**Background**

Small bedrooms and studies in Japan are cooled and heated by split heat pumps. The outdoor unit exists. We need the wall-mounted indoor unit of the air conditioner, which hangs under the ceiling and is run from a remote control. It competes on price, in the cheap to middle range. We plan 300,000 a year.

**Goals**

- Cool with 2.2 kW in room air of 27 °C (19 °C wet bulb), and heat in winter.
- Let the user steer the air up and down from the remote control, and by hand at least 25° to each side.
- Let the user clean the air filters every few weeks without tools. Whatever covers them stays open by itself and comes off for washing.
- Be quiet enough to sleep under, with no whine of a single pitch.
- Let one installer hang it, and reach the pipe joints while it hangs. Mass at most 10 kg.

**Constraints**

- Body at most 850 mm wide and 260 mm deep. Body and the free space needed above it for service fit in 370 mm of height.
- Supply 100 V, 15 A, by a plug to JIS C 8303. The outdoor unit is fed through this unit, by flat cable of 3 × 1.6 or 3 × 2.0 mm. Own draw at most 40 W.
- Refrigerant lines of 6.35 and 9.52 mm with 45° flares. Design pressure 4.15 MPa; bursting at no less than three times that.
- Lines, cable and drain leave at the left and pass a 65 mm hole in the wall.
- Condensate drains by gravity, with a fall all the way, when the unit hangs level.
- No dripping in a sweat test at 27 °C, 24 °C wet bulb.
- The terminals stand a screwdriver's push of 50 N, and each cable a pull of 100 N.

The designer's answer:

## What the room and the installer ask

I plan on 9 m³/min of air, or 0.15 m³/s. To give 2.2 kW, each kilogram must then lose 2,200 / (0.15 × 1.2) = 12 kJ, part of it as condensed water. So the air path, the cold surfaces and the drain decide the layout.

The mechanical cases are the weight on the wall (98 N at the brief's 10 kg), refrigerant at 4.15 MPa, and the installer's push and pull at the terminals.

## Fitting coil and fan into 260 mm

| Choice | Taken | Alternative at the brief's limits | Why it loses |
|---|---|---|---|
| Fan | One cross-flow rotor, 97 × 588 mm | Two double-inlet centrifugal blowers | At 5 m/s the four inlets need 98 mm each, so wheels of about 130 and housings of about 210 mm. That leaves 50 mm of depth for coil, filter and cover, and two jets to spread |
| Coil | Three slabs folded over the rotor, 170 mm high | The same 252 mm upright and flat | 70 below + 252 + 46 above + 45 for lifting off the cover = 413 mm, against 370 |
| Hanging | Steel plate with hooks | Screws through the body | The installer would hold 10 kg while driving screws, and the joints behind would be shut in |

Two slabs would also fit, but with two thirds of the surface. Three slabs of 84 × 618 mm give 0.156 m² of face, so air enters at about 1 m/s. The 1,239 flat fins have 2 × 1,239 × (84 × 25.4 − 8 × 40) mm² = 4.5 m².

Air comes in through the top grille and filters, crosses coil and rotor, and leaves below. Foam fills the coil's folds and the slots round it, so that little air bypasses the fins.

## A long rotor without a hum

The rotor clears the stabiliser by 3.5 mm and the scroll by 4.0 mm. Ten wheels are welded end to end, because blades drafted along the axis would grow too thick in one long moulding. The blades' pitch swells and shrinks five times a turn, to spread the tone.

An 8 mm motor shaft carries the right end. The rotor is laid in from the front and the shaft enters from the side, so the set screw must be reached between the blades. One blade is left out for the key. Its two neighbours average 2.25 mm thick against 1.5, which restores the balance.

The left end has a 6 mm pin in an acetal bush. Rubber holds both the bush and the motor's plate.

## Cold water and cold walls

The front slabs drip into a pan and the rear slab into a gutter behind the rotor. Both run past the last bare copper. A roofed tray keeps drips off the fan motor. The gutter empties into the pan through a 10 mm bore, and the pan empties through 12 mm.

With 12 °C air inside and 27 °C outside, a bare 2.5 mm scroll wall would sit near 16 °C, below the 18.6 °C dew point at 60 % humidity. With 6 mm of foam its back is at about 21 °C.

## Steering the air

The flap is 591 mm long. It turns 85° on a geared stepper, an end pin and a middle pin, which halves its free span. Ten vanes in two linked sets turn 30° each way, and a nib clicks them into place.

## Getting at the filters

The front panel turns on two pins with flats. Detents are to prop it at 75°. At 90° its open eyes pass the flats and it lifts off with nothing to spring. That takes 45 mm above the body.

## Hanging on two hooks

Each 70 mm hook of 1.2 mm steel takes 49 N at 13.3 mm, and about 21 N of outward pull on its 10 mm lip: 860 N·mm / 16.8 mm³ = 51 MPa, well below the steel's yield at about 140. Two sprung claws hold the foot of the unit. Three chassis legs bear on the wall and carry the shell's floor.

## Pressure and mains

The 7 × 0.3 mm hairpins are the weakest tubes. At 12.45 MPa the straight wall sees 12.45 × 3.2 / 0.3 = 133 MPa. The bends, where the outer wall thins to about 0.23 mm, see about 155. Annealed copper breaks at about 205.

The cord has 2.0 mm² cores, good for 17 A, since it feeds the outdoor unit too. Both cables are clamped. The terminals stand in a flame-retardant well, and the box has legs towards the wall to take the installer's push.

## Materials and processes at 300,000 a year

| Pieces | Material | Process and what it asks |
|---|---|---|
| Chassis, shell, pan, drip tray | HIPS | Injection moulding, with slides on the large ones; walls mostly 2.5 mm, draft 0.6° |
| Front panel, flap | ABS | Moulded in polished cavities; thin ribs against sink marks |
| Vanes, links, filter frames, pipe holders | PP | Moulded; snaps that bend |
| Rotor wheels, end disc | SAN | Moulded, ultrasonically welded, balanced |
| Electrical box, service cover | ABS V0 | Moulded |
| Indicator cover, button; window, lens | ABS; PC | Moulded |
| Cable clamps | PA6-GF30 | Moulded |
| Wall plate; coil plates, motor plate, shield | Galvanised steel, 1.2; 1.0 mm | Stamped; one thickness each |
| Fins; tubes | Aluminium 0.15 mm; copper | Fin press with collars; bent, expanded, brazed |
| Hub; unions | Aluminium; brass | Turned from hexagon bar |
| Bearing bush; its mount | Acetal; EPDM | Moulded |
| Linings, seals | Closed-cell foam | Moulded, or cut from strip and sheet |
| Control and indicator boards | FR4 | Etched, machine-placed |

We buy the 20 W fan motor, stepper, 30 W supply, terminal strip, thermal fuse, thermistor, cord with plug, hoses, grommets and screws.

## Order of assembly

1. Lace, expand and braze the coil; leak-test it and add its seals. Weld and balance the rotor.
2. Line the chassis; fit gutter hose, vanes, rotor, bearing and motor; tighten the set screw.
3. Screw on the pan, slide the coil in from the right, then fit pipe holders and drip tray.
4. Fit flap, stepper, drain hose, electrical box and boards.
5. Slide on the shell; add indicator, service cover, filters and panel.

## Check against the brief

| Target | Verdict |
|---|---|
| 2.2 kW cooling; heating | To be tested. Estimates run from 2.1 to 2.6 kW at 9 m³/min, so the margin is thin. If it falls short, the fins must stand closer or the fan move more air |
| Steering | Met: flap 85°, vanes 30° each way against 25° |
| Filter cleaning | No tools needed, and the panel lifts off at 90°. That the detents hold it at 75° isn't shown: their grip has to be worked out against its weight |
| Quiet, no whine | To be tested |
| 10 kg | About 7.8 kg by estimate; to be weighed |
| Joints reachable | To be tested: the foot should swing out about 80 mm, but nothing in the model holds it there while one installer turns two spanners. It needs a prop |
| Size | Met: 770 × 228 mm against 850 × 260; 286 + 45 = 331 mm high against 370 |
| Supply and feed | Met: 15 A plug, 17 A cord, clamps for both cables. The flat cable's three cores carry live, neutral and signal, so the earth terminal needs a wire of its own |
| Own draw 40 W | Not shown: 30 W is the supply's output. At full load it must be at least 30 / 40 = 75 % efficient, which its data sheet has to confirm |
| Flares | Met: 7/16-20 and 5/8-18 UNF unions |
| Three times 4.15 MPa | Met by calculation; burst test to follow |
| 65 mm hole | All leave at the left. To be tested: the taped bundle is about 46 mm with bare lines, and thicker with lagged ones |
| Fall all the way | **Missed.** The floors of pan and gutter are level, as are short stretches of hose. Water runs off by its own depth, so the unit must hang level or slightly low on the left. Before release both floors must slope to the left and the hoses fall throughout; the slope has to be worked out, and may use some of the 370 − 331 = 39 mm of height to spare |
| Sweat test | **Missed** by estimate. The dew point is about 23 °C and the scroll's back is at about 21 °C, so expect a film there, on the gutter's unlined ends and on the duct's bare end walls. Before the test the foam must be thicker and cover those ends and walls too; its thickness has to be worked out, and the lagged pipes must be moved for it, as they pass within 2 mm of the gutter's right end |
| 50 N and 100 N at terminals | To be tested; about 4 mm of give expected |
| Price | Not costed; parts, tools and labour have to be priced before release |

The service cover has two screws, one above its window and one below. With the upper one alone, a fingernail might lift the lower edge several millimetres before it springs back, and mains terminals lie behind it.

The model doesn't have the changes for the drain and the sweat test yet: it still has the level floors and stretches of hose, the thinner foam that leaves the gutter's ends and the duct's end walls bare, and the lagged pipes close to the gutter.

Two other weak spots stay open. The shell's floor may creep by 2 to 3 mm over the years, so it needs stiffening ribs. The end seals are only lightly squeezed, so they must be cut wider.

design.py (build123d, millimetres) builds the pieces and their assembly, and ends with product, the parts list, where each made piece names the folder of its shop programs. Its other words: bodies: what moves as one, the first standing still; joins: how the copies of a body hold; joints: a tree, each at 0 in the pose drawn; holds_by: the pair that keeps a setting, or hand, or load; stops: copies that meet at the end of a range; loops: pins that close a linkage; followers: pushed along until they touch; cables: drawn only; order: each copy with the way it comes from, and how far; show: about six seconds of the product at work; stands: false if it is held, hung or bolted down; mounted: what a wall, door or bench holds; limbs: a latch, tab or flap that bends as part of its piece; yearly: how many are made in a year; spec: the ratings, loads, sizes and flows of such a product. Part 1 of 3:

FILE: design.py
"""Wall-mounted indoor unit of a split air conditioner. The wall is y = 0; sections are given as (y, z)."""

import math
from functools import cache

from build123d import *


# Casing. A run is a start, a heading, and then lengths and (radius, sweep) arcs.
HALF = 385
WALL = 2.5
DRAFT = 0.6
EDGE_R = 9
BELLY_R = 210
PROFILE = ((10, 0), 179, (55, (320, -10), (BELLY_R, -27), (80, -27), (160, -23), (600, -13), (10, -78), 219))
SEAM = ((-195, 39.5), 45, (14.5, (3, 80), (130, -30), (520, -21)))  # between front panel and shell
GAP = 1
GROOVE_W, GROOVE_DEEP = 1, 0.6
CHEEK_LINE = [(-183, 51), (-150, 35), (-95, 24), (-95, -5)]
KNOCK_OUT_X, KNOCK_OUT = 346, (58, 54)
PIPE_EXIT_Z, PIPE_EXIT = 42, (64, 50)
RELEASE_MARKS = [(-142, -49), (120, -49)]
SENSOR_SLOTS, SENSOR_SLOT = [(317.5, -100.5), (317.5, -105.5)], (20, 2.5)
OUTLET_REAR, OUTLET_FRONT, OUTLET_FRONT_Z = -102, -185.5, 43.5
DRIP_GROOVES = (-97, -99.5)
FINGER_NOTCH_Z = 80
CROWN_Z = 161  # where the seam stands furthest from the wall
RIM_RELIEF = [(1, 258), (-6.5, 287), (1, 287)]  # lets the unit swing out on its hooks

# Air duct, about its own middle
MID = -35
DUCT = 300  # half its width
END = DUCT + 3  # outer faces of the end walls
SEAT = END + 7  # tops of their bosses
GUTTER_X, PAN_X = (-SEAT - 24, SEAT + 45), (-SEAT - 32, SEAT + 46)  # their ends lie beyond all bare copper
AXIS = (-93, 118)  # of the rotor
SCROLL = ((-100, 12.5), 35, (49, (72, 55), (73, 60)))
BACK = [(-25, 134), (-24, 195), (-12.5, 255), (-12, 283.1)]
GUTTER = [(-59, 165), (-36, 137.5), (-27.7, 137.5), (-27, 165)]
GUTTER_END = [(-63, 164.5), (-38.5, 134.5), (-25, 134.5), (-24.3, 164.5)]
DRIP_LEDGE = [(-150, 104), (-134, 147), (-103, 193), (-60.5, 164)]
TRAY_ROOF = [(-150.6, 103.5), (-134.3, 147.2), (-103, 193.6), (-56.5, 165)]  # laps over the right ledge
TRAY_X, TRAY_RIM, TRAY_SCREW = (SEAT + 3, SEAT + 38), 10, (-114, 158)
END_WALL = [(-68, 176.8), (-104.5, 217.3), (-149.5, 153), (-150, 103), (-139.5, 101), (-142.6, 53.8), (-179, 53.5), (-190, 30), (-110, 0)]
TROUGH = [(-141, 98), (-143, 54), (-177, 54), (-184, 66), (-188, 86)]
TONGUE_R, TONGUE_ARC = 52, (202, 34)  # the stabiliser
SPOUT_X, SPOUT_L = -325, 18
DRAIN_Z, DRAIN_D, DRAIN_BORE = 67, 16, 12  # takes drain hose of 15 bore
RETURN_Y, RETURN_Z, RETURN_D, RETURN_BORE = -33, 90.5, 13, 10  # from the gutter to the pan
TIE_Y, TIE_Z = -133, 126  # of the ties on the hoses
PAN_SPOUTS = [(DRAIN_Z, DRAIN_D, DRAIN_BORE), (RETURN_Z, RETURN_D, RETURN_BORE)]
INSULATION, INSULATION_L = [(-141.4, 86), (-139.5, 86), (-125.5, 73.5), (-142.7, 57.5)], DUCT - 4
PAN_LINING, PAN_ROOM = 5, [(-150.2, 61.5), (-172.7, 61.5), (-176.9, 68.7), (-183.1, 100), (-148.4, 100)]
SCROLL_LINING, LINING_FRONT, LINING_TOP = 6, -86, 180
OUTLET_SEAL = [(-178.4, 56.4), (-183.4, 65), (-188.6, 62), (-183.6, 53.4)]
END_SEAL, END_SEAL_R, HOSE_LAGGING = 4, 1, 4
HANGERS, HANGER_Z, HANGER_W = (-170, 170), 268, 70
BACK_RIBS, BACK_RIB = (42, 126, 214, DUCT), [(-2, 132), (-2, 254), (-14, 254.1), (-25.2, 195), (-26.5, 134.1), (-36, 134.1), (-36, 98), (-26, 98.2)]
TOP_BARBS = (-250, 0, 250)
FLOOR_HOOKS, FLOOR_HOOK_PITCH, FLOOR_HOOK_TOP = (-276, 0, 276), 10, 9.4  # pairs on the shell's floor, low enough to pass under the scroll's lip
TOE_AT, TOE = (-50, 6.3), (17, 6, 2)  # the cross bars that they hang on: upper front edge, and size
FLOOR_LEG = [(-99, 11), *[(TOE_AT[0] + y, TOE_AT[1] - TOE[2]) for y in (0, TOE[1])], (0, 4.9), (0, 15), (-30, 15.5), (-74, 30)]

# Screws and their bosses
BOSS_D, PILOT, CLEAR = 7.4, 2.8, 3.9
SMALL_BOSS_D, SMALL_PILOT, SMALL_CLEAR = 6, 2.3, 3.2
CLINCH_HOLE, LOCK_WASHER_T = 5.4, 0.9  # for M4
COIL_SCREWS = [(-104, 208), (-144, 152)]
PAN_SCREW = (-135, 78.8)
BOX_SCREWS = [(-100, 172), (-106, 72), (-60, 72)]
SHELL_SCREWS, SHELL_SCREW_Z, SHELL_SEAT = (-270, 0, 270), 80, -193.5

# Flap and indicator cover, on the belly's tangent at OUTLET_TILT; their z points into the unit
OUTLET_TILT = 25
FLAP_HALF, FLAP_FRONT, FLAP_REAR = DUCT - 4.5, -40, 33
PIVOT = (5, 15)
FLAP_OPEN = 85
PIN_D = 4  # of flap and vanes
PIN_L = 12
LUGS = (-FLAP_HALF + 1.5, -2.7, 2.7, FLAP_HALF - 1.5)
STEPPER_TURN = 65
COVER_X, COVER = 300, (69, 80)
COVER_T, COVER_SEAT = 1.4, 1.55
COVER_OPENING, BRIDGE = (62, 62), 15
WINDOW_AT, WINDOW = (15.5, -25), (17, 20)
LAMPS, LAMP = [(20, y) for y in (-9, -1, 7)], (6, 4)
BUTTON_AT, BUTTON = (18, 18), (10, 9)
DISPLAY_Z, DISPLAY_AT, DISPLAY = 10, (12.5, 0), (31, 58)  # the indicator board
DISPLAY_SCREWS, DISPLAY_PLUG = [(2, -20), (2, 20)], (2, 0)

# Vanes
VANE_SETS, VANES, VANE_PITCH = (-136, 136), 5, 56
VANE_AT, VANE_T, VANE_SWING = (-74, 35.5), 1.6, 30
NIB_R, CLICK, FINGER_ROOT = 13, 15, -5.2  # the middle vane of each set clicks into a groove every so many degrees
LINK_AT, LINK_W, LINK_T, LINK_LIP = (-21, 18), 8, 2, 0.8
GRIP, GRIP_L = (2.6, 9), 34  # hangs from the link to the lip of the outlet
PIN_FREE, PIN_FLATS, PIN_SLIT, PIN_RELIEF = 4.5, 2.6, 1.6, 1.2  # the legs of the split pins begin so far inside the blade

# Front panel's hinges and catches, filters and service cover
HINGE_X, HINGE, HINGE_D, HINGE_FLATS, JAW_R = 355, (-181, 274), 5.5, 3.2, 7
PANEL_OPEN, PANEL_FREE, PANEL_LANDS = 75, 90, 120  # propped by its detents; lifts off the flats of its pins; against the top of the shell
ARM_T, ARM_SLOT, SLOT_FOOT, FORK, TAIL_TOP = 3, 4, 229, -214, 257
TAIL_RIB, RIB_END, DETENT_Z, DETENT = 7, -170, 241, 2.3
CATCH_X, CATCH_Z, CATCH_ROOT = 369, 96, -212
BARB, FILTER_BARB = 0.5, 0.8
FILTERS, FILTER_HALF, FILTER_T, MESH_T = (MID - 150, MID + 150), 148, 2.2, 0.3
BED = ((-209, 221.5), (-30, 269.5))
FILTER_WINDOW = (102, 206)
FILTER_HOOKS, FILTER_HOOK_W, FILTER_SILL = (-70, 70), 3.6, FILTER_WINDOW[0] - 1.5  # the hooks lie in notches of the sill
SERVICE_X, SERVICE_Z, SERVICE = 345, 141, (42, 66)
SERVICE_SCREWS, SERVICE_TAB = [(183, 2.5), (99, 3)], (20, 24)  # z, and how far the head sits off the shell; the lower one holds a tab that clears the panel's catch

# Rotor and its drive
ROTOR_R, ROTOR_END, WHEELS, WHEEL_PITCH = 48, DUCT - 6, 10, 58.5
BLADES, BLADE_IN, BLADE_OUT, BLADE_LEAD, BLADE_T = 35, 36.5, 46.3, 10, 2
BLADE_GROUPS, BLADE_SHIFT = 5, 1.2  # the pitch swells and shrinks, so that the blades sound no single note
HEAVY_BLADE_T = 2.75  # the two beside the gap make up for the blade that is left out
RING_T, RING_SEAT, STAGGER = 3, 0.8, 3
HUB_AF, HUB_L, HUB_OUT, HUB_GROOVE, SET_SCREW_AT = 19, 19, 3, (4, 2, 16), 12.5
SHAFT_D, JOURNAL_D, JOURNAL_L, JOURNAL_OUT, CUP = 8, 6, 24, 4, (30, 10)
MOUNT_D, BUSH_D, MOUNT_L = 22, 12, 21
MOTOR_D, MOTOR_L, MOTOR_PCD, MOTOR_SPIGOT = 66, 30, 48, 22
MOTOR_PLATE_T, MOTOR_FEET_R, MOTOR_FEET = 1, 41.5, (78, 198, 318)
GROMMET_D, GROMMET_HOLE, GROMMET_BORE, GROMMET_FLANGE, GROMMET_SQUEEZE = 14, 10, 7, 2, 0.2

# Coil: three slabs of two rows
TUBE_D, TUBE_WALL, TUBE_PITCH, ROW_PITCH, ROW_TUBES = 7, 0.3, 21, 12.7, 4
SLAB_L, SLAB_T = ROW_TUBES * TUBE_PITCH, 2 * ROW_PITCH
COIL_FOOT, SLAB_ANGLES = (-153, 70), (90, 55, -48)
FIN_T, FIN_PITCH = 0.15, 1.5
PACKS, FINS = 7, 59  # a slab's fins are counted off in packs, which are laced one behind the other
FIN_HOLE = TUBE_D + 0.1  # drawn as laced; the tubes are then expanded into collars and plates
PLATE_T = 1
EARTH_AT = (-86, 193)
TUBE_END, SOCKET = SEAT + 9, 5
HAIRPIN_LEG = TUBE_END + SEAT + PLATE_T + 2
BEND_D, BEND_WALL, BEND_LEG, SENSOR_L = 6.35, 0.5, 10, 10
# pipe: diameter, wall, bend radius, x of its drop, (y, z) of its run, x of its union
PIPES = {"gas": (8, 0.4, 20, 365, (-20, 28), -170), "liquid": (6.35, 0.5, 14, 342, (-15, 57), -220)}
HOLDERS, HOLDER_AT, HOLDER_W = (-150, 275), (-26, 42.5), 12
# union: thread, pitch, thread length, across flats, bore, cone; 45 degree flare, 5/8-18 UNF for 9.52 tube and 7/16-20 UNF for 6.35
UNIONS = {"gas": (15.88, 1.411, 11, 17, 7, 13), "liquid": (11.11, 1.27, 9, 14, 4.8, 8.8)}
UNION_HEX, UNION_RELIEF, SLEEVE_WALL = 12, 3.15, 5
NUT_AF, LINES = {"gas": 22, "liquid": 17}, {"gas": 9.52, "liquid": 6.35}

# Electrical box
BOX_X, BOX_AT, BOX, BOX_DEEP, BOX_WALL = 322, (-109, 133), (124, 146), 46, 2
BOX_R, BOX_BACK = 6, BOX_AT[0] + BOX[0] / 2
BOX_LEG, BOX_LEG_GAP = (12, 9), 0.5  # flanges of the legs, and their gap to the wall
BOX_LUG_AT, BOX_LUG = (BOX_BACK - 2.2, GUTTER_END[0][1] - 0.3), (2.4, 10, 5)
BOARD_T, BOARD_R, BOARD_LIFT = 1.6, 2, 10
CONTROL_AT, CONTROL, CONTROL_HOLES = (-109, 111), (108, 62), (100, 54)
SUPPLY_AT, SUPPLY, SUPPLY_HOLES = (-109, 174), (76.2, 50.8), (69.9, 44.5)
BOX_SEAT = BOX_AT[0] - BOX[0] / 2 - 8
STRIP_AT, STRIP_PITCH, STRIP_AXIS = (BOX_DEEP / 2, 150), 10, 3.9
WELL, WELL_NOTCH = (BOX_DEEP, SERVICE[1] + 8), 16  # walls round the terminals, shut by the service cover
CLAMP, CLAMP_PITCH, CLAMP_SEAT = (37, 9, 4), 28, BOX_SEAT - 4
CORD_D, CORE_D = 8, 3  # VCTF 2 x 2.0 mm2, 17 A: it carries the outdoor unit's current too
# clamp: z, and the gap that it leaves, for the cord and for flat VVF cable of 3 x 1.6 (6.2 x 13) or 3 x 2.0 (6.6 x 14)
CLAMPS = {"cord": (194, 0.8 * CORD_D), "link": (116, 5.4)}
CUT_OUT, CUT_OUT_AT = (7, 6, 2.8), (STRIP_AT[0] - STRIP_PITCH, STRIP_AT[1] + 8)  # the thermal fuse, under both mains poles
MAINS_WAY, SIGNAL_WAY, WIRE_WAY = (36, 168), (-120, 60), 14
PLUGS = {"mains": (-37, 22), "to supply": (-17, 22), "link": (-48, 3), "from supply": (34, 24), "fan": (38, -24), "flap": (21, -24), "indicator": (-1, -24), "thermistor": (-19, -24)}
BUZZER_AT, SOUND_HOLE = (40, -1), 4
SHIELD_T, SHIELD_SCREWS, SHIELD_EARTH = 1, [(-150, 211), (-42, 80)], (-128, 198)

# Wall plate
WALL_PLATE_W, WALL_PLATE_T, WALL_PLATE_LOW, HOOK_REACH, HOOK_H = 440, 1.2, 103, 17.2, 10
CLAWS, CLAW_W, CLAW_T, CLAW_ROOT, CLAW_BITE = [x - MID for x, _ in RELEASE_MARKS], 12, 2.5, -85, 2.4  # of the chassis, above the marks
FOOT_Z, FOOT_W, FOOT_REACH, FOOT_WINDOW_Y, FOOT_WINDOW = 15, 40, 41, -32, (14, 10)
WALL_PLATE_TOP = HANGER_Z - 14
WALL_PLATE_SLOTS, WALL_PLATE_SLOT = [(x, z) for x in (-200, -100, 0, 100, 200) for z in (115, 240)], (20, 5)  # for 4 mm wall screws
WALL_PLATE_WINDOWS, WALL_PLATE_WINDOW = [(x, 178) for x in (-140, 0, 140)], (110, 84)
WALL_PLATE_HOLES, WALL_PLATE_HOLE = [(x, HANGER_Z - 11) for x in HANGERS] + [(x, FOOT_Z + 12) for x in CLAWS], 5  # a wall screw at each hook and foot

# Pipe bundle, plug and the socket that it sits in, left of the unit
BUNDLE_AT, BUNDLE_D, BUNDLE_R, BUNDLE_DROP = (-HALF - 0.1, -25, 38), 44, 62, 56
PLUG_AT, SOCKET_X, WALL_SOCKET = (-408, -42, 337), -401, (58, 32)
CORD = [(-474, -55, 334), (-490, -40, 274), (-508, -30, 226), (-533, -20, 205), (-521, -15, 143), (-510, -15, 87), (-503, -12, 20), (-482, -10, 4), (-455, -8, 42), (-420, -6, 64)]
LIFT = BUNDLE_R + BUNDLE_DROP - BUNDLE_AT[2]  # of the casing above the bundle's lower end

UP = (Align.CENTER, Align.CENTER, Align.MIN)
DOWN = (Align.CENTER, Align.CENTER, Align.MAX)
SLOPE = math.tan(math.radians(DRAFT))
END_FACE = Plane((DUCT, -30, 0), z_dir=(1, 0.9 * SLOPE, 0))  # inside of the duct's end wall


def side(x):
    return Plane.YZ.offset(x)


def front(y):
    return Plane.XZ.offset(-y)


def polar(radius, angle, centre=(0, 0)):
    return Vector(centre) + Vector(radius, 0).rotate(Axis.Z, angle)


def grid(centre, pitch):
    return [(centre[0] + i * pitch[0] / 2, centre[1] + j * pitch[1] / 2) for i in (-1, 1) for j in (-1, 1)]


def legs(run, shift=0):
    """The lines and arcs of a run, shifted to its right."""
    start, heading, moves = run
    at, way, out = polar(shift, heading - 90, start), polar(1, heading), []
    with BuildLine():
        for move in moves:
            if isinstance(move, tuple):
                out.append(JernArc(at, way, move[0] + shift * math.copysign(1, move[1]), move[1]))
            else:
                out.append(Line(at, at + way * move))
            at, way = out[-1] @ 1, out[-1] % 1
    return out


def region(run, shift, *corners):
    """A run closed through some corners."""
    edges = legs(run, shift)
    with BuildSketch() as sketch:
        with BuildLine():
            add(edges)
            Polyline(edges[-1] @ 1, *corners, edges[0] @ 0)
        make_face()
    return sketch.sketch


def band(run, near, far):
    """What lies between two shifts of a run."""
    a, b = legs(run, near), legs(run, far)
    with BuildSketch() as sketch:
        with BuildLine():
            add(a + b)
            Line(a[0] @ 0, b[0] @ 0)
            Line(a[-1] @ 1, b[-1] @ 1)
        make_face()
    return sketch.sketch


def strip(points, thickness, radius, way=Side.RIGHT):
    """A wall on one side of a line with round corners."""
    with BuildSketch() as sketch:
        with BuildLine():
            FilletPolyline(*points, radius=radius)
            offset(amount=thickness, side=way)
        make_face()
    return sketch.sketch


def outline(*points):
    with BuildSketch() as sketch:
        with BuildLine():
            Polyline(*points, close=True)
        make_face()
    return sketch.sketch


def prism(section, x0, x1, taper=0):
    with BuildPart() as part:
        with BuildSketch(side(x0)):
            add(section)
        extrude(amount=abs(x1 - x0), dir=(x1 - x0, 0, 0), taper=taper)
    return part.part


def wedge(plane, width, depth):
    """A slab across x that thins by the draft, from a plane onward."""
    with BuildPart() as part:
        with BuildSketch(plane):
            Rectangle(width, 900)
        extrude(amount=depth, taper=DRAFT)
    return part.part


def rib(section, plane, width, depth):
    return prism(section, plane.origin.X - width, plane.origin.X + width) & wedge(plane, width, depth)


def bosses(plane, spots, height, d=BOSS_D, pilot=PILOT, deep=12):
    """Screw bosses with their tops on a plane."""
    with Locations(plane), Locations(*spots):
        Cone(d / 2 + height * 2 * SLOPE, d / 2, height, align=DOWN)
        Cylinder(pilot / 2, deep, align=DOWN, mode=Mode.SUBTRACT)


def jaw(at, d, slit):
    """The room in a slit jaw that opens toward +y and snaps over a pin."""
    with BuildSketch() as sketch:
        with Locations(at):
            Circle(d / 2 + 0.1)
            SlotCenterPoint((0, 0), (-slit, 0), 1.6)
            Polygon((0, 0.35 - d / 2), (d / 2, 0.35 - d / 2), (d + 3, -d / 2 - 1), (d + 3, d / 2 + 1), (d / 2, d / 2 - 0.35), (0, d / 2 - 0.35), align=None)
    return sketch.sketch


def seam_y(z, shift=0):
    arc = next(leg for leg in legs(SEAM, shift)[2:] if (leg @ 1).Y > z).edge()
    return arc.arc_center.X - math.sqrt(arc.radius**2 - (z - arc.arc_center.Y) ** 2)


def bed_z(y):
    return BED[0][1] + (y - BED[0][0]) * (BED[1][1] - BED[0][1]) / (BED[1][0] - BED[0][0])


def slab_point(slab, along, out):
    corner = sum((polar(SLAB_L, angle) for angle in SLAB_ANGLES[:slab]), Vector(COIL_FOOT))
    return corner + Vector(along, out).rotate(Axis.Z, SLAB_ANGLES[slab])


def laid(start, end, x):
    """A piece at x whose own x runs from start to end, and whose z runs along the coil."""
    way = Vector(end) - Vector(start)
    return Pos(x, *tuple(start)[:2]) * side(0).location * Rot(Z=math.degrees(math.atan2(way.Y, way.X)))


FIN_HOLES = [(TUBE_PITCH * (k + 0.25 + row / 2), ROW_PITCH * (row + 0.5)) for row in (0, 1) for k in range(ROW_TUBES)]
INNER, OUTER = ([slab_point(slab, *hole) for slab in range(3) for hole in row] for row in (FIN_HOLES[:ROW_TUBES], FIN_HOLES[ROW_TUBES:]))
# One circuit: from the top down the rear slab's outer row, forward along the inner row, and up the outer row to the top again.
LINKS = {
    "return": [row[k : k + 2] for row in (INNER, OUTER) for k in (1, 5, 9)],
    "row": [(INNER[k], OUTER[k]) for k in (0, -1)],
    "inner fold": [INNER[3:5]],
    "outer fold": [OUTER[3:5]],
    "inner apex": [INNER[7:9]],
}
SPANS = {name: (pairs[0][1] - pairs[0][0]).length for name, pairs in LINKS.items()}
LEGS = {name: BEND_LEG for name in LINKS} | {"inner fold": SOCKET + SENSOR_L + 1}  # this one carries the thermistor, halfway along the circuit
PORTS = {"gas": OUTER[7], "liquid": OUTER[8]}
# Foam strips: section and length. They fill the folds of the coil, and the slots behind it and under the pan.
SEALS = {
    **{name: ([slab_point(k, SLAB_L, 3), slab_point(k, SLAB_L, SLAB_T), slab_point(k + 1, 0, SLAB_T), slab_point(k + 1, 0, 3)], 2 * SEAT - 1) for k, name in enumerate(("fold", "apex"))},
    "back": ([slab_point(2, SLAB_L, SLAB_T), slab_point(2, SLAB_L - 10, SLAB_T), (-26.67, 185), (-26.79, 177.4)], 2 * END),
    "outlet": (OUTLET_SEAL, 2 * DUCT),
}
OUTLET = Location((0, *tuple(legs(PROFILE)[2].edge().arc_center)[:2]), (-OUTLET_TILT, 0, 0)) * Pos(0, 0, -BELLY_R)
FLAP_AXIS = tuple((OUTLET * Pos(0, *PIVOT)).position)[1:]
STEPPER_SCREWS = [polar(17.5 * s, STEPPER_TURN + 90, polar(8, STEPPER_TURN, FLAP_AXIS)) for s in (-1, 1)]
PACK_X = [(k * FINS - (PACKS * FINS - 1) / 2) * FIN_PITCH - FIN_T / 2 for k in range(PACKS)]
HUB_SEAT = Pos(Z=-HUB_OUT) * Rot(Z=-90)
MOTOR_SCREWS = [polar(MOTOR_FEET_R, angle, AXIS) for angle in MOTOR_FEET]
MOTOR_POSTS = SEAT + MOTOR_PLATE_T + GROMMET_FLANGE - GROMMET_SQUEEZE
VANE_X = [[middle + (k - (VANES - 1) / 2) * VANE_PITCH for k in range(VANES)] for middle in VANE_SETS]


def casing_section(inset):
    return region(PROFILE, inset)


@cache
def casing(inset=0):
    """The outer body, or what lies so far inside it."""
    with BuildPart() as body:
        add(prism(casing_section(inset), -HALF - 5, HALF + 5))
        for s in (-1, 1):
            split(bisect_by=Plane((s * (HALF - inset), 0, 0), z_dir=(-s, SLOPE, 0)))
        fillet([e for e in body.edges() if abs(e.center().X) > HALF / 2 and e.center().Y < 5], EDGE_R - inset)
    return body.part


@cache
def behind_seam(shift=0):
    return prism(region(SEAM, shift, (20, 320), (20, -20), (-190, -20)), -HALF - 10, HALF + 10)

def filter_pocket(grow=0):
    """The wedge under the top grille in which the filters lie."""
    nose, tail = -230, BED[1][0] + grow
    roof = [(tail, 290), (nose, 290)] if grow else [(tail, 278.2), (nose, 280.2)]
    with BuildPart() as pocket:
        add(prism(outline((nose, bed_z(nose) - grow), (tail, bed_z(tail) - grow), *roof), -HALF, HALF))
        add(wedge(Plane((MID, nose, 250), (1, 0, 0), (0, 1, 0)), 2 * (DUCT - 1 + grow), 210), mode=Mode.INTERSECT)
    return pocket.part

def hinge_slot(x):
    """Narrow at the pin; below, it is wider toward the middle, so that the arm's tail can give."""
    inward = -math.copysign(TAIL_RIB / 2, x)
    with BuildPart() as slot:
        for middle, width, top in ((x, ARM_SLOT, 290), (x + inward, ARM_SLOT + TAIL_RIB, HINGE[1] - JAW_R)):
            section = outline((-215, SLOT_FOOT), (HINGE[0] + 2 * JAW_R, SLOT_FOOT), (HINGE[0] + 2 * JAW_R, top), (-215, top))
            add(rib(section, Plane((middle, -215, 260), (1, 0, 0), (0, 1, 0)), width + 0.3, 50))
    return slot.part


def swings_to(y, z):
    """The place on the shut panel that lies at y, z when the panel is open."""
    return tuple(Vector(HINGE) + (Vector(y, z) - Vector(HINGE)).rotate(Axis.Z, PANEL_OPEN))[:2]


def make_shell_grooves():
    with BuildPart() as grooves:
        add(prism(strip(CHEEK_LINE, GROOVE_W, 12), HALF - EDGE_R - 2, HALF + 1))
        with BuildSketch(Plane.XY.offset(-2)):
            with Locations((KNOCK_OUT_X, 0)):
                RectangleRounded(KNOCK_OUT[0], 2 * KNOCK_OUT[1], 13)
                RectangleRounded(KNOCK_OUT[0] - 2 * GROOVE_W, 2 * (KNOCK_OUT[1] - GROOVE_W), 12, mode=Mode.SUBTRACT)
        extrude(amount=8)
        mirror(about=Plane.YZ)
        with BuildSketch(Plane.XY.offset(-2)):
            for x0, x1 in ((-HALF + EDGE_R, MID - DUCT), (MID + DUCT, HALF - EDGE_R)):
                with Locations(((x0 + x1) / 2, CHEEK_LINE[-1][0] - GROOVE_W / 2)):
                    Rectangle(x1 - x0, GROOVE_W)
            with Locations(*[(MID, y) for y in DRIP_GROOVES]):
                Rectangle(2 * DUCT, GROOVE_W)
            with Locations(*RELEASE_MARKS):
                SlotOverall(10, 2.5)
        extrude(amount=12)
        add(casing(GROOVE_DEEP), mode=Mode.SUBTRACT)
    return grooves.part


@cache
def shell_room():
    with BuildPart() as inside:
        add(casing(WALL) & behind_seam(WALL))
        add(filter_pocket(WALL), mode=Mode.SUBTRACT)
        for x in (-HINGE_X, HINGE_X):  # the cheeks of the hinges
            with BuildSketch(front(-205)):
                with Locations((x, HINGE[1] + 2)):
                    Rectangle(ARM_SLOT + 5.4, 16)
            extrude(amount=-(205 + HINGE[0] + 3.5), taper=DRAFT, mode=Mode.SUBTRACT)
        with Locations(front(SHELL_SEAT)), Locations(*[(MID + x, SHELL_SCREW_Z) for x in SHELL_SCREWS]):
            Cone(6, 6.2, 10, align=UP, mode=Mode.SUBTRACT)
        for z, _ in SERVICE_SCREWS:  # square bosses for the service cover's screws
            with BuildSketch(front(seam_y(z))):
                with Locations((SERVICE_X, z)):
                    Rectangle(BOSS_D, BOSS_D)
            extrude(amount=-9, taper=DRAFT, mode=Mode.SUBTRACT)
    return inside.part


def floor_hook():
    """A rib that slides over a toe of the chassis as the shell goes on"""
    (y, z), root = TOE_AT, OUTLET_REAR + 1
    nose = y + TOE[1] + 1
    hook = outline((root, 0), (y - 1.5, 0), (y - 1.5, z + 0.1), (nose - 3, z + 0.2), (nose, z + 1.4), (nose, FLOOR_HOOK_TOP - 0.6), (root, FLOOR_HOOK_TOP))
    return rib(hook & casing_section(WALL / 2), Plane((0, root, z), (1, 0, 0), (0, 1, 0)), WALL, 60)


def make_shell():
    with BuildPart() as shell:
        add(casing() & behind_seam())
        add(shell_room(), mode=Mode.SUBTRACT)
        split(bisect_by=Plane.XZ)
        add(make_shell_grooves(), mode=Mode.SUBTRACT)
        add(prism(outline(*RIM_RELIEF), -HALF - 1, HALF + 1), mode=Mode.SUBTRACT)
        # underside: outlet, seat of the indicator cover, slots for the room sensor
        add(prism(outline((OUTLET_REAR, 0), (OUTLET_REAR, 30), (OUTLET_FRONT + 8, OUTLET_FRONT_Z + 8), (OUTLET_FRONT - 5, OUTLET_FRONT_Z - 5), (OUTLET_FRONT - 5, 0)), MID - DUCT, MID + DUCT), mode=Mode.SUBTRACT)
        middle = OUTLET.position.Y
        with BuildPart(mode=Mode.SUBTRACT):
            with Locations((COVER_X - 1, middle + 1.8)):
                Box(COVER[0] + 3, COVER[1] * math.cos(math.radians(OUTLET_TILT)) + 1.2, 48, align=UP)
            add(casing(COVER_SEAT), mode=Mode.SUBTRACT)
        with BuildSketch():
            with Locations((COVER_X, middle)):
                RectangleRounded(*COVER_OPENING, 3)
            with Locations(*SENSOR_SLOTS):
                SlotOverall(*SENSOR_SLOT)
        extrude(amount=47, mode=Mode.SUBTRACT)
        with BuildSketch(side(-HALF - 1)):
            with Locations((0, PIPE_EXIT_Z)):
                RectangleRounded(2 * PIPE_EXIT[1], PIPE_EXIT[0], 22)
        extrude(amount=6, mode=Mode.SUBTRACT)
        add([Pos(X=MID + x + s * FLOOR_HOOK_PITCH / 2) * floor_hook() for x in FLOOR_HOOKS for s in (-1, 1)])
        # top: filter pocket, grille and windows for the chassis's barbs
        add(filter_pocket(), mode=Mode.SUBTRACT)
        with BuildSketch(Plane.XY.offset(286)):
            with Locations((MID, -108)), GridLocations(149, 14.2, 4, 11):
                Rectangle(146.4, 12)
        extrude(amount=-9.5, taper=2, mode=Mode.SUBTRACT)
        with Locations(*[(MID + x, BACK[-1][0] - 2.3, 284) for x in TOP_BARBS]):
            Box(22, 5, 6, mode=Mode.SUBTRACT)
        with BuildSketch(Plane.XY.offset(215)):
            with Locations(*[(x, -116) for x in FILTERS]):
                Trapezoid(2 * FILTER_HALF - 14, 152, 89)
        extrude(amount=56, mode=Mode.SUBTRACT)
        with BuildSketch(front(BED[0][0] + 6)), Locations((MID, bed_z(BED[0][0] + 6) + 2)):  # guides the filters' inner edges
            Trapezoid(3.2, 5, 84)
        extrude(amount=math.dist(*BED) - 5, dir=(0, *tuple(Vector(BED[1]) - Vector(BED[0]))[:2]))
        # front frame
        with BuildSketch(front(-192)):
            with Locations(*[(x, sum(FILTER_WINDOW) / 2) for x in FILTERS]):
                RectangleRounded(2 * FILTER_HALF - 16, FILTER_WINDOW[1] - FILTER_WINDOW[0], 6)
            with Locations(*[(x + hook, FILTER_SILL + 2) for x in FILTERS for hook in FILTER_HOOKS]):
                Rectangle(FILTER_HOOK_W + 2, 4)
            with Locations((SERVICE_X, SERVICE_Z)):
                RectangleRounded(*SERVICE, 4)
            with Locations((-CATCH_X, CATCH_Z + 1.5), (CATCH_X, CATCH_Z + 1.5)):
                Rectangle(10, 5)
            with Locations(*[(MID + x, SHELL_SCREW_Z) for x in SHELL_SCREWS]):
                Circle(CLEAR / 2)
        extrude(amount=25, mode=Mode.SUBTRACT)
        with Locations(front(SHELL_SEAT - WALL)), Locations(*[(MID + x, SHELL_SCREW_Z) for x in SHELL_SCREWS]):
            Cone(3.8, 4, 10, align=UP, mode=Mode.SUBTRACT)
        for z, _ in SERVICE_SCREWS:
            with Locations(front(seam_y(z) + 1)), Locations((SERVICE_X, z)):
                Cylinder(PILOT / 2, 20, mode=Mode.SUBTRACT)
        for x in (-HINGE_X, HINGE_X):
            add(hinge_slot(x), mode=Mode.SUBTRACT)
            with BuildSketch(side(x)), Locations(HINGE):  # a pin with two upright flats
                Circle(HINGE_D / 2)
                Rectangle(HINGE_FLATS, 2 * HINGE_D, mode=Mode.INTERSECT)
            extrude(amount=ARM_SLOT / 2 + 1, both=True)
    return shell.part


def panel_jaw():
    """An eye whose mouth passes the flats of the pin when the panel stands at PANEL_FREE; nothing has to spring."""
    half = HINGE_FLATS / 2 + 0.2
    with BuildSketch() as sketch, Locations(HINGE):
        Circle(HINGE_D / 2 + 0.1)
        Polygon((0, -half), (4.5, -half), (JAW_R + 1, -half - 2), (JAW_R + 1, half + 2), (4.5, half), (0, half), align=None)
    return sketch.sketch


def detent():
    """Clicks through the shell's slot on its long flank, and props the panel open on its short one, which rises at 50 degrees."""
    with BuildPart() as nose:
        for x, d, lead in ((0.5, 8.8, 1.6), (ARM_SLOT / 2 + DETENT, 2.4, 0.4)):
            with BuildSketch(side(x)), Locations(polar(lead / 2, 230)):
                SlotCenterToCenter(lead, d, rotation=230)
        loft()
    return nose.part


def make_front_panel():
    y, z = swings_to(seam_y(DETENT_Z) - 3.1, DETENT_Z)
    low, high = HINGE[1] - JAW_R, HINGE[1] + JAW_R
    edge, sill = seam_y(CATCH_Z - 1, WALL) + 0.15, CATCH_Z - 1
    barb = outline((edge - 0.1, sill + 0.2), (edge + 0.7, sill - BARB), (edge + 1.5, sill - BARB), (edge + 3.8, sill + 0.3), (edge + 3.8, sill + 1))
    with BuildSketch() as arm:
        add(outline((-230, z - 6.8), (y + 5, z - 6), (y + 5, z + 6), (FORK, TAIL_TOP), (FORK, low - 4), (HINGE[0], low), (HINGE[0], high), (-230, high + 0.6)))
        with Locations(HINGE):
            Circle(JAW_R)
        add(panel_jaw(), mode=Mode.SUBTRACT)
    with BuildPart() as arms:
        with BuildSketch(front(-225)):  # pads that bear on the shell
            with Locations(Location((HINGE_X + 2.3, z - 0.4), -90)):
                Trapezoid(11.6, 4.6, 47)
            with Locations((CATCH_X, sill)):
                Rectangle(8.2, 2 * BARB + 0.5)
        extrude(amount=-25, taper=DRAFT)
        add(behind_seam(-GAP / 2), mode=Mode.SUBTRACT)
        add(rib(arm.sketch, Plane((HINGE_X, -230, 260), (1, 0, 0), (0, 1, 0)), ARM_T, 85))
        with BuildSketch(front(-225)), Locations(*[(HINGE_X - TAIL_RIB / 2, z + up) for up in (-2, 5.5)]):  # two ribs stiffen the tail
            Rectangle(TAIL_RIB, 2.4)
        extrude(amount=-(225 + RIB_END), taper=DRAFT)
        add(Pos(HINGE_X, y, z) * detent())
        with BuildSketch(front(-225)), Locations((CATCH_X, sill + 0.95)):
            Rectangle(8.6, 2.1)
        extrude(amount=-(225 + edge + 4), taper=DRAFT)
        add(prism(barb, CATCH_X - 3.8, CATCH_X + 3.8))
        mirror(about=Plane.YZ)
        add(casing(WALL / 2), mode=Mode.INTERSECT)
    with BuildPart() as panel:
        add(casing())
        add([behind_seam(-GAP), casing(WALL)], mode=Mode.SUBTRACT)
        with BuildSketch(side(-HALF - 1)):
            with Locations((seam_y(FINGER_NOTCH_Z), FINGER_NOTCH_Z)):
                SlotOverall(26, 7, rotation=113)
        extrude(amount=2 * HALF + 2, mode=Mode.SUBTRACT)
        add(arms.part)
    return panel.part


def belly(y0, y1, near, far):
    """A strip of the casing's underside, seen from the outlet."""
    first, last = (math.degrees(math.asin(y / BELLY_R)) for y in (y0, y1))
    return band((polar(BELLY_R, first - 90, (0, BELLY_R)), first, ((BELLY_R, last - first),)), -near, -far)


def belly_z(y, depth):
    return BELLY_R - math.sqrt((BELLY_R - depth) ** 2 - y**2)


def flap_jaw():
    with BuildSketch() as sketch:
        with Locations(Location(PIVOT, 90)):
            add(jaw((0, 0), PIN_D, 8))
    return sketch.sketch


def make_flap():
    with BuildSketch() as lug:
        Polygon((PIVOT[0] - 6.5, 1.5), (PIVOT[0] + 6.5, 1.5), (PIVOT[0] + 4, PIVOT[1] + 1), (PIVOT[0] - 4, PIVOT[1] + 1), align=None)
        with Locations(PIVOT):
            Circle(4.5)
    with BuildPart() as flap:
        add(prism(belly(FLAP_FRONT, FLAP_REAR, 0, WALL), -FLAP_HALF, FLAP_HALF))
        fillet(flap.edges().filter_by(Axis.X), 1)
        for x in LUGS:
            add(rib(lug.sketch, Plane((x, 0, 1)), 2.4, 25))
        add(prism(flap_jaw(), -DUCT, PIN_L), mode=Mode.SUBTRACT)
        with Locations(side(SEAT - 2)), Locations(PIVOT):  # keyed to the stepper's 5 mm shaft with two flats
            Cone(4.3, 4.1, SEAT - 2 - LUGS[-1], align=DOWN)
        add(flap_socket(), mode=Mode.SUBTRACT)
    return flap.part


def flap_socket():
    with BuildPart() as socket:
        with Locations(side(SEAT - 2)), Locations(PIVOT):
            Cylinder(2.55, 12, align=DOWN)
            Box(6, 3.06, 12, align=DOWN, mode=Mode.INTERSECT)
            Cylinder(2.55, 2.3, align=DOWN)
    return socket.part


def bridge_slit(s):
    return prism(belly(-BRIDGE, BRIDGE, COVER_T, WALL + 0.1), s * (COVER_OPENING[0] / 2 - 1.6), s * COVER[0])


def make_indicator_cover():
    arm_x = COVER_OPENING[0] / 2 - 0.1
    with BuildPart() as cover:
        add(prism(belly(-COVER[1] / 2, COVER[1] / 2, 0, COVER_T), -COVER[0] / 2, COVER[0] / 2))
        with BuildSketch(Plane.XY.offset(1)):  # springy bridges with barbs
            with Locations((-arm_x + 0.7, 0), (arm_x - 0.7, 0)):
                Rectangle(1.4, 2 * BRIDGE + 6)
        extrude(amount=5, taper=DRAFT)
        with BuildSketch(Plane.XZ):
            Polygon((arm_x - 0.5, WALL + 0.1), (arm_x + 0.7, WALL + 0.1), (arm_x + 0.7, WALL + 0.7), (arm_x - 0.5, 6), align=None)
            mirror(about=Plane.YZ)
        extrude(amount=4, both=True)
        add([bridge_slit(s) for s in (-1, 1)], mode=Mode.SUBTRACT)
        for x, y in DISPLAY_SCREWS:
            bosses(Plane.XY.offset(DISPLAY_Z), [(x, y)], DISPLAY_Z - belly_z(y, 0.8), SMALL_BOSS_D, SMALL_PILOT, 7)
        with BuildSketch():
            with Locations(WINDOW_AT):
                RectangleRounded(*WINDOW, 1.5)
            with Locations(*LAMPS):
                RectangleRounded(*LAMP, 1.5)
            with Locations(BUTTON_AT):
                RectangleRounded(*BUTTON, 2)
        extrude(amount=6, mode=Mode.SUBTRACT)
    return cover.part


def inlay(spots, size):
    """Panes that fill their holes in the indicator cover, on a flange behind it."""
    x, y0, y1 = spots[0][0], spots[0][1] - size[1] / 2 - 1.5, spots[-1][1] + size[1] / 2 + 1.5
    with BuildPart() as part:
        with BuildSketch():
            with Locations(*spots):
                RectangleRounded(size[0] - 0.2, size[1] - 0.2, 1.4)
        extrude(amount=8)
        add(prism(belly(y0, y1, 0, COVER_T + 0.5), -HALF, HALF), mode=Mode.INTERSECT)
        add(prism(belly(y0, y1, COVER_T, COVER_T + 1.2), x - size[0] / 2 - 1.5, x + size[0] / 2 + 1.5))
    return part.part


def make_receiver_window():
    return inlay([WINDOW_AT], WINDOW)


def make_lamp_lens():
    return inlay(LAMPS, LAMP)


def make_button():
    with BuildPart() as button:
        with BuildSketch(Plane.XY.offset(5)):
            RectangleRounded(BUTTON[0] - 0.6, BUTTON[1] - 0.6, 1.8)
        extrude(amount=-4.6, taper=1)
        with BuildSketch(Plane.XY.offset(5)):  # a flange behind the cover
            RectangleRounded(BUTTON[0] + 1.4, BUTTON[1] + 1.4, 2.8)
        extrude(amount=-2)
        with Locations((0, 0, DISPLAY_Z - 7)):  # grips the switch's 3.5 plunger
            Cylinder(1.73, 5, align=UP, mode=Mode.SUBTRACT)
    return button.part


def make_service_cover():
    with BuildPart() as cover:
        with BuildSketch(front(-180)):
            with Locations((0, SERVICE_Z + 7)):
                RectangleRounded(SERVICE[0] + 8, SERVICE[1] + 22, 6)
            with Locations((0, SERVICE_SCREWS[1][0] + 5)):  # the tab for the lower screw
                RectangleRounded(*SERVICE_TAB, 6)
        extrude(amount=40)
        add(prism(band(SEAM, -2, 0), -50, 50), mode=Mode.INTERSECT)
        with BuildPart():  # the lip that locates it in its window
            with BuildSketch(front(-180)):
                with Locations((0, SERVICE_Z)):
                    RectangleRounded(SERVICE[0] - 0.4, SERVICE[1] - 0.4, 3.8)
                    RectangleRounded(SERVICE[0] - 3.4, SERVICE[1] - 3.4, 2.3, mode=Mode.SUBTRACT)
            extrude(amount=40)
            add(prism(band(SEAM, -1, 2), -50, 50), mode=Mode.INTERSECT)
        for z in (SERVICE_Z + s * (SERVICE[1] / 2 - 1.1) for s in (-1, 1)):  # tongues that shut the cables' notches
            with BuildSketch(front(seam_y(z, -1))), Locations((0, z)):
                Rectangle(WELL_NOTCH + 8, 1.7)
            extrude(amount=seam_y(z, -1) - CLAMP_SEAT + 2, taper=DRAFT)
        for z, seat in SERVICE_SCREWS:
            with Locations(front(seam_y(z) - seat)), Locations((0, z)):
                Cylinder(4, seat - 1, align=DOWN)
                Cylinder(CLEAR / 2, 10, mode=Mode.SUBTRACT)
    return cover.part


def filter_run():
    """Up the front frame and back along the bed."""
    foot, head = FILTER_WINDOW[0] - 8, BED[1][0] - 3
    knee = seam_y(CROWN_Z) - 0.3
    return [(seam_y(foot) - 0.6, foot), (knee, 124), (knee, bed_z(knee)), (head, bed_z(head))]


def make_filter_mesh():
    with BuildPart() as mesh:
        add(prism(strip(filter_run(), MESH_T, 4, Side.LEFT), -FILTER_HALF + 3, FILTER_HALF - 3))
        with Locations((0, BED[1][0] - 7, FILTER_WINDOW[0] + 3.5)):
            Box(2 * FILTER_HALF, 300, 300, align=(Align.CENTER, Align.MAX, Align.MIN), mode=Mode.INTERSECT)
    return mesh.part


def make_filter_frame():
    low, foot = FILTER_SILL, filter_run()[0]
    catch = seam_y(low, WALL) + 0.25
    root = seam_y(low) - 1.8
    hook = outline((root, low + 0.1), (catch, low + 0.2), (catch, low - FILTER_BARB), (catch + 1.2, low - FILTER_BARB), (catch + 4.8, low + 3.2), (catch + 4.8, low + 4), (root - 0.6, low + 4.2))
    with BuildPart() as frame:
        add(prism(strip(filter_run(), FILTER_T, 4, Side.LEFT), -FILTER_HALF, FILTER_HALF))
        with BuildSketch(front(-200)):
            with Locations((0, 160)), GridLocations(70, 54, 4, 2):
                Rectangle(65, 50)
        extrude(amount=20, mode=Mode.SUBTRACT)
        with BuildSketch(Plane((0, -119.5, bed_z(-119.5) - 0.1), (1, 0, 0), (0, BED[0][1] - BED[1][1], BED[1][0] - BED[0][0]))) as windows:
            with GridLocations(70, 56, 4, 3):
                Rectangle(65, 50.5)
        extrude(amount=5, mode=Mode.SUBTRACT)
        extrude(windows.sketch, 5, dir=(0, 0, 1), mode=Mode.SUBTRACT)
        add(wedge(Plane((0, -225, 200), (1, 0, 0), (0, 1, 0)), 2 * FILTER_HALF - 0.1, 200), mode=Mode.INTERSECT)
        for x in FILTER_HOOKS:  # their ramps meet the sill while the filter still climbs the bed
            with Locations((x, catch, low + 0.1)):  # a window under the barb
                Box(FILTER_HOOK_W + 1, 16, 2.5, align=DOWN, mode=Mode.SUBTRACT)
            add(rib(hook, Plane((x, root - 1, low), (1, 0, 0), (0, 1, 0)), FILTER_HOOK_W, 15))
        with BuildSketch(front(foot[0] - 1)):  # the finger tab
            with Locations((0, foot[1] + 2)):
                Rectangle(30, 1.8)
        extrude(amount=8, taper=DRAFT)
        add(make_filter_mesh(), mode=Mode.SUBTRACT)
    return frame.part


def gutter_room():
    left, right = GUTTER_X
    with BuildPart() as room:
        add(prism(outline(*GUTTER), left, right))
        add(wedge(Plane(((left + right) / 2, 0, 166), (1, 0, 0), (0, 0, -1)), right - left - 2 * WALL, 40), mode=Mode.INTERSECT)
    return room.part


def vane_sockets():
    with BuildPart() as sockets:
        with Locations(*[(x, VANE_AT[0], VANE_AT[1] - 2) for xs in VANE_X for x in xs]):
            Cone(4.4, 4, 35, align=DOWN)
            Cylinder(PIN_D / 2 + 0.1, 6)
    return sockets.part


def click_shelf():
    with BuildPart() as shelf:
        with BuildSketch(front(-5.5)), Locations((0, -1.35)):
            Rectangle(NIB_R + 2.4, 2.5)
        extrude(amount=NIB_R - 4, taper=DRAFT)
        with BuildSketch(front(-NIB_R + 3)):
            with Locations(*[(NIB_R * math.sin(math.radians(angle)), 0) for angle in range(-VANE_SWING, VANE_SWING + 1, CLICK)]):
                Rectangle(1.6, 1.6, rotation=45)
        extrude(amount=6, mode=Mode.SUBTRACT)
    return shelf.part

def claw():
    """A springy arm whose barb drops into the window of the wall plate's foot, between two forks that take the foot's tip.
    Pressed at its mark, the shell's floor lifts the arm by the peg."""
    tip, top, face = -FOOT_REACH - 0.1, FOOT_Z + WALL_PLATE_T, FOOT_WINDOW_Y - FOOT_WINDOW[1] / 2 + 0.4
    low, nose = top + 0.3, face + 9
    with BuildPart() as part:
        arm = outline((-95, low), (nose - 2.2, low), (nose, low + 1.3), (nose, low + CLAW_T - 0.3), (-95, low + CLAW_T + 0.4))
        add(rib(arm, Plane((0, -95, FOOT_Z), (1, 0, 0), (0, 1, 0)), CLAW_W, 75))
        add(prism(outline((face, low), (face, top - CLAW_BITE), (face + 2, top - CLAW_BITE), (nose - 2.2, low)), -2, 2))
        with BuildSketch(Plane.XY.offset(low)), Locations((0, RELEASE_MARKS[0][1])):
            Rectangle(CLAW_W / 2, 2)
        extrude(amount=4.3 - low, taper=DRAFT)
        fork = outline((-99, FOOT_Z - 4), (tip + 10, FOOT_Z - 3.3), (tip + 10, FOOT_Z - 2), (tip, FOOT_Z - 0.3), (tip, top + 0.3), (tip + 8, top + 2.5), (tip + 8, top + 5), (-63, 37))
        for x in (-CLAW_W + 1, CLAW_W - 1):
            add(rib(fork, Plane((x, -100, FOOT_Z), (1, 0, 0), (0, 1, 0)), 3.2, 75))
        add(prism(region(SCROLL, WALL - 0.5, *END_WALL), -FOOT_W, FOOT_W), mode=Mode.SUBTRACT)
    return part.part


def floor_leg():
    """Its toe carries the shell's floor; its heel passes under the pipes and bears on the wall, so that the chassis doesn't droop."""
    with BuildPart() as leg:
        add(rib(outline(*FLOOR_LEG), Plane((0, -100, 0), (1, 0, 0), (0, 1, 0)), 4, 101))
        add(prism(region(SCROLL, WALL - 0.5, *END_WALL), -TOE[0], TOE[0]), mode=Mode.SUBTRACT)
        with Locations((0, *TOE_AT)):
            Box(*TOE, align=(Align.CENTER, Align.MIN, Align.MAX))
    return leg.part

def make_chassis():
    with BuildSketch() as end_wall:
        add(region(SCROLL, WALL / 2, *END_WALL))
        add(casing_section(WALL + 0.4), mode=Mode.INTERSECT)
    with BuildSketch() as back_rib:
        add(outline(*BACK_RIB))
        add(region(SCROLL, WALL - 0.5, *END_WALL), mode=Mode.SUBTRACT)
    with BuildPart() as ends:
        add(prism(end_wall.sketch, DUCT - 1, END))
        split(bisect_by=END_FACE)
        add(prism(strip(DRIP_LEDGE, WALL, 6), END - 1, -GUTTER_X[0], DRAFT))
        bosses(side(SEAT), [*COIL_SCREWS, PAN_SCREW], SEAT - END + 0.5)
        for x in BACK_RIBS:  # they carry the unit's weight up to the hooks
            add(rib(back_rib.sketch, Plane((x, -37, 180), (1, 0, 0), (0, 1, 0)), 2.8, 36))
        mirror(about=Plane.YZ)
    with BuildPart() as chassis:
        add(prism(band(SCROLL, 0, WALL), -END, END))
        add(prism(strip(BACK, WALL, 20, Side.LEFT), -END, END))
        add(prism(outline((-35, 133.8), (-26, 134.2), (-26, GUTTER[1][1]), (-38, GUTTER[1][1])), -END, END))
        add(ends.part)
        for x in GUTTER_X:
            add(prism(outline(*GUTTER_END), math.copysign(END - 1, x), x, DRAFT))
        add(gutter_room(), mode=Mode.SUBTRACT)
        # right end: both motors, the drip tray and the electrical box
        bosses(side(SEAT), [TRAY_SCREW, *BOX_SCREWS, *STEPPER_SCREWS], SEAT - END + 0.5)
        bosses(side(MOTOR_POSTS), MOTOR_SCREWS, MOTOR_POSTS - END + 0.5, GROMMET_BORE + 0.1, deep=10)
        with BuildSketch(side(END - 0.5)), Locations(*MOTOR_SCREWS):  # seats of the grommets
            Circle(GROMMET_D / 2)
            Circle(GROMMET_HOLE / 2, mode=Mode.SUBTRACT)
        extrude(amount=SEAT - GROMMET_FLANGE + GROMMET_SQUEEZE - END + 0.5, taper=1)
        with BuildSketch(side(DUCT - 1)):
            with Locations(AXIS):
                Circle(SHAFT_D)
            with Locations(polar(15, 270 - OUTLET_TILT, FLAP_AXIS)):
                SlotCenterToCenter(30, 10, rotation=270 - OUTLET_TILT)
        extrude(amount=5, mode=Mode.SUBTRACT)
        # left end: bearing, flap pin and the gutter's spout
        with Locations(side(-SEAT)), Locations(AXIS):
            Cone(MOUNT_D / 2 + 2, MOUNT_D / 2 + 2.2, SEAT - END + 0.5, align=UP)
            Cylinder(MOUNT_D / 2, 12, align=UP, mode=Mode.SUBTRACT)
        with Locations(side(-END)), Locations(FLAP_AXIS):
            Cylinder(PIN_D / 2 - 0.015, 8, mode=Mode.SUBTRACT)
        with Locations((SPOUT_X, RETURN_Y, GUTTER[1][1] - 1)):
            Cone(RETURN_D / 2 - 0.2, RETURN_D / 2 + 0.2, SPOUT_L, align=DOWN)
            add(Pos(Z=4) * spout_bore(RETURN_BORE, SPOUT_L + 4), mode=Mode.SUBTRACT)
        y, z = VANE_AT
        for x in sum(VANE_X, []):
            add(rib(outline((y - 6, z - 0.1), (y + 9, z + 0.1), (y - 6, z - 10.4)), Plane((x, y + 10, z), (1, 0, 0), (0, -1, 0)), NIB_R + 3, 20))
        for x in VANE_SETS:
            add(Pos(x, y, z) * click_shelf())
        add(vane_sockets(), mode=Mode.SUBTRACT)
        # back: claws for the wall plate's feet, legs for the shell's floor, bosses for the pipe holders
        add([Pos(X=x) * claw() for x in CLAWS])
        add([Pos(X=x) * floor_leg() for x in FLOOR_HOOKS])
        with BuildPart():
            bosses(Plane((0, HOLDER_AT[0], HOLDER_AT[1]), (1, 0, 0), (0, 1, 0)), [(x, 0) for x in HOLDERS], 36, deep=24)
            add(prism(region(SCROLL, WALL - 0.5, *END_WALL), -END, END), mode=Mode.SUBTRACT)
        # top: windows for the wall plate's hooks, barbs for the shell
        with Locations(*[(x, BACK[-1][0], HANGER_Z) for x in HANGERS]):
            Box(HANGER_W + 4, 10, HOOK_H + 2, align=DOWN, mode=Mode.SUBTRACT)
        y, z = BACK[-1]
        for x in TOP_BARBS:
            add(prism(outline((y - 2.4, z - 1), (y - 2.4, z), (y - 0.9, z + 0.9), (y - 0.1, z + 0.9), (y - 0.1, z - 1)), x - 10, x + 10))
    return chassis.part


def make_scroll_lining():  # on the back of scroll and gutter
    floor, back = GUTTER_END[2][1] - 0.8, BACK[0][0]
    with BuildSketch() as section:
        add(band(SCROLL, WALL, WALL + SCROLL_LINING))
        add(outline((-40, floor), (-30, 100), (back + SCROLL_LINING - 1.7, 100), (back + SCROLL_LINING, floor)))
        add(region(SCROLL, WALL, *END_WALL), mode=Mode.SUBTRACT)
        add(outline((LINING_FRONT, 0), (0, 0), (0, floor), (LINING_FRONT, floor)), mode=Mode.INTERSECT)
        add(outline((back, floor), (back + SCROLL_LINING, floor), (back + SCROLL_LINING + 0.76, LINING_TOP), (back + 0.76, LINING_TOP)))
    with BuildPart() as lining:
        add(prism(section.sketch, 2 - DUCT, DUCT - 2))
        with BuildSketch(Plane.XZ):
            with Locations(*[(s * x, LINING_TOP) for x in BACK_RIBS[:-1] for s in (-1, 1)]):
                SlotOverall(170, 5, rotation=90)
            with Locations(*[(x, 0) for x in CLAWS]):
                RectangleRounded(2 * CLAW_W + 4, 76, 3)
            with Locations(*[(x, 0) for x in FLOOR_HOOKS]):
                SlotOverall(62, 5.5, rotation=90)
            with Locations(*[(x, HOLDER_AT[1]) for x in HOLDERS]):
                Circle(BOSS_D / 2 + 1)
        extrude(amount=100, mode=Mode.SUBTRACT)
    return lining.part


def make_drip_tray():
    """A roof over the fan motor, under the coil's bends; it runs off into the pan in front and the gutter behind"""
    inner, outer = TRAY_X
    with BuildSketch() as gable:
        add(strip(TRAY_ROOF, TRAY_RIM, 6, Side.LEFT))
        add(outline((-135, 149), (-103, 196), (-64, 171), (-70, 166), (-100, 148)))
        with Locations(BOX_SCREWS[0]):
            Circle(6.6, mode=Mode.SUBTRACT)
    with BuildPart() as tray:
        add(prism(gable.sketch, outer, outer + WALL))
        add(prism(strip(TRAY_ROOF, WALL, 6, Side.LEFT), outer, inner, DRAFT))
        reach = outer - SEAT
        with Locations(side(SEAT)), Locations(TRAY_SCREW):  # a well that reaches the chassis
            Cone(5.6, 5.6 + reach * SLOPE, reach + 1, align=UP)
        with Locations(side(SEAT + BOX_WALL)), Locations(TRAY_SCREW):
            Cone(3.8, 3.8 + reach * SLOPE, reach + 1, align=UP, mode=Mode.SUBTRACT)
            Cylinder(CLEAR / 2, 6, mode=Mode.SUBTRACT)
    return tray.part


def make_pipe_holder():
    """Two jaws that are pushed over the lagged pipes from behind"""
    y, z = HOLDER_AT
    with BuildPart() as holder:
        with BuildSketch(side(0)):
            add(outline((y, z - 7.5), (y + WALL, z - 7.5), (y + WALL, z + 4), (y + 7, z + 6.5), (y + 5, z + 8.5), (y, z + 6)))
            for d, _, _, _, (y_run, z_run), _ in PIPES.values():
                r = d / 2 + SLEEVE_WALL - 0.5
                with Locations((y_run, z_run)):
                    Circle(r + 2.2)
                    Circle(r, mode=Mode.SUBTRACT)
                    Rectangle(r + 3, 2 * r - 3.2, align=(Align.MAX, Align.CENTER), mode=Mode.SUBTRACT)
        extrude(amount=HOLDER_W / 2, both=True, taper=DRAFT)
        with Locations(front(y + WALL)), Locations((0, z)):
            Cylinder(CLEAR / 2, 2 * WALL, mode=Mode.SUBTRACT)
    return holder.part


def spout_bore(d, length):
    with BuildPart() as bore:
        Cone(d / 2 + length * SLOPE, d / 2, length, align=DOWN)
    return bore.part


def tongue_run():
    return (polar(TONGUE_R, TONGUE_ARC[0], AXIS), TONGUE_ARC[0] + 90, ((TONGUE_R, TONGUE_ARC[1]),))


def pan_spout(z):
    return Location((SPOUT_X, TROUGH[1][0] - 3, z), (90, 0, 0))


def between_dams(inset):
    return wedge(Plane((sum(PAN_X) / 2, 0, TROUGH[0][1]), (1, 0, 0), (0, 0, -1)), PAN_X[1] - PAN_X[0] - 4.2 - 2 * inset, 50)


def trough_room():
    return (outline(*TROUGH) - strip(TROUGH, WALL, 4)).faces().sort_by(SortBy.AREA)[-1]
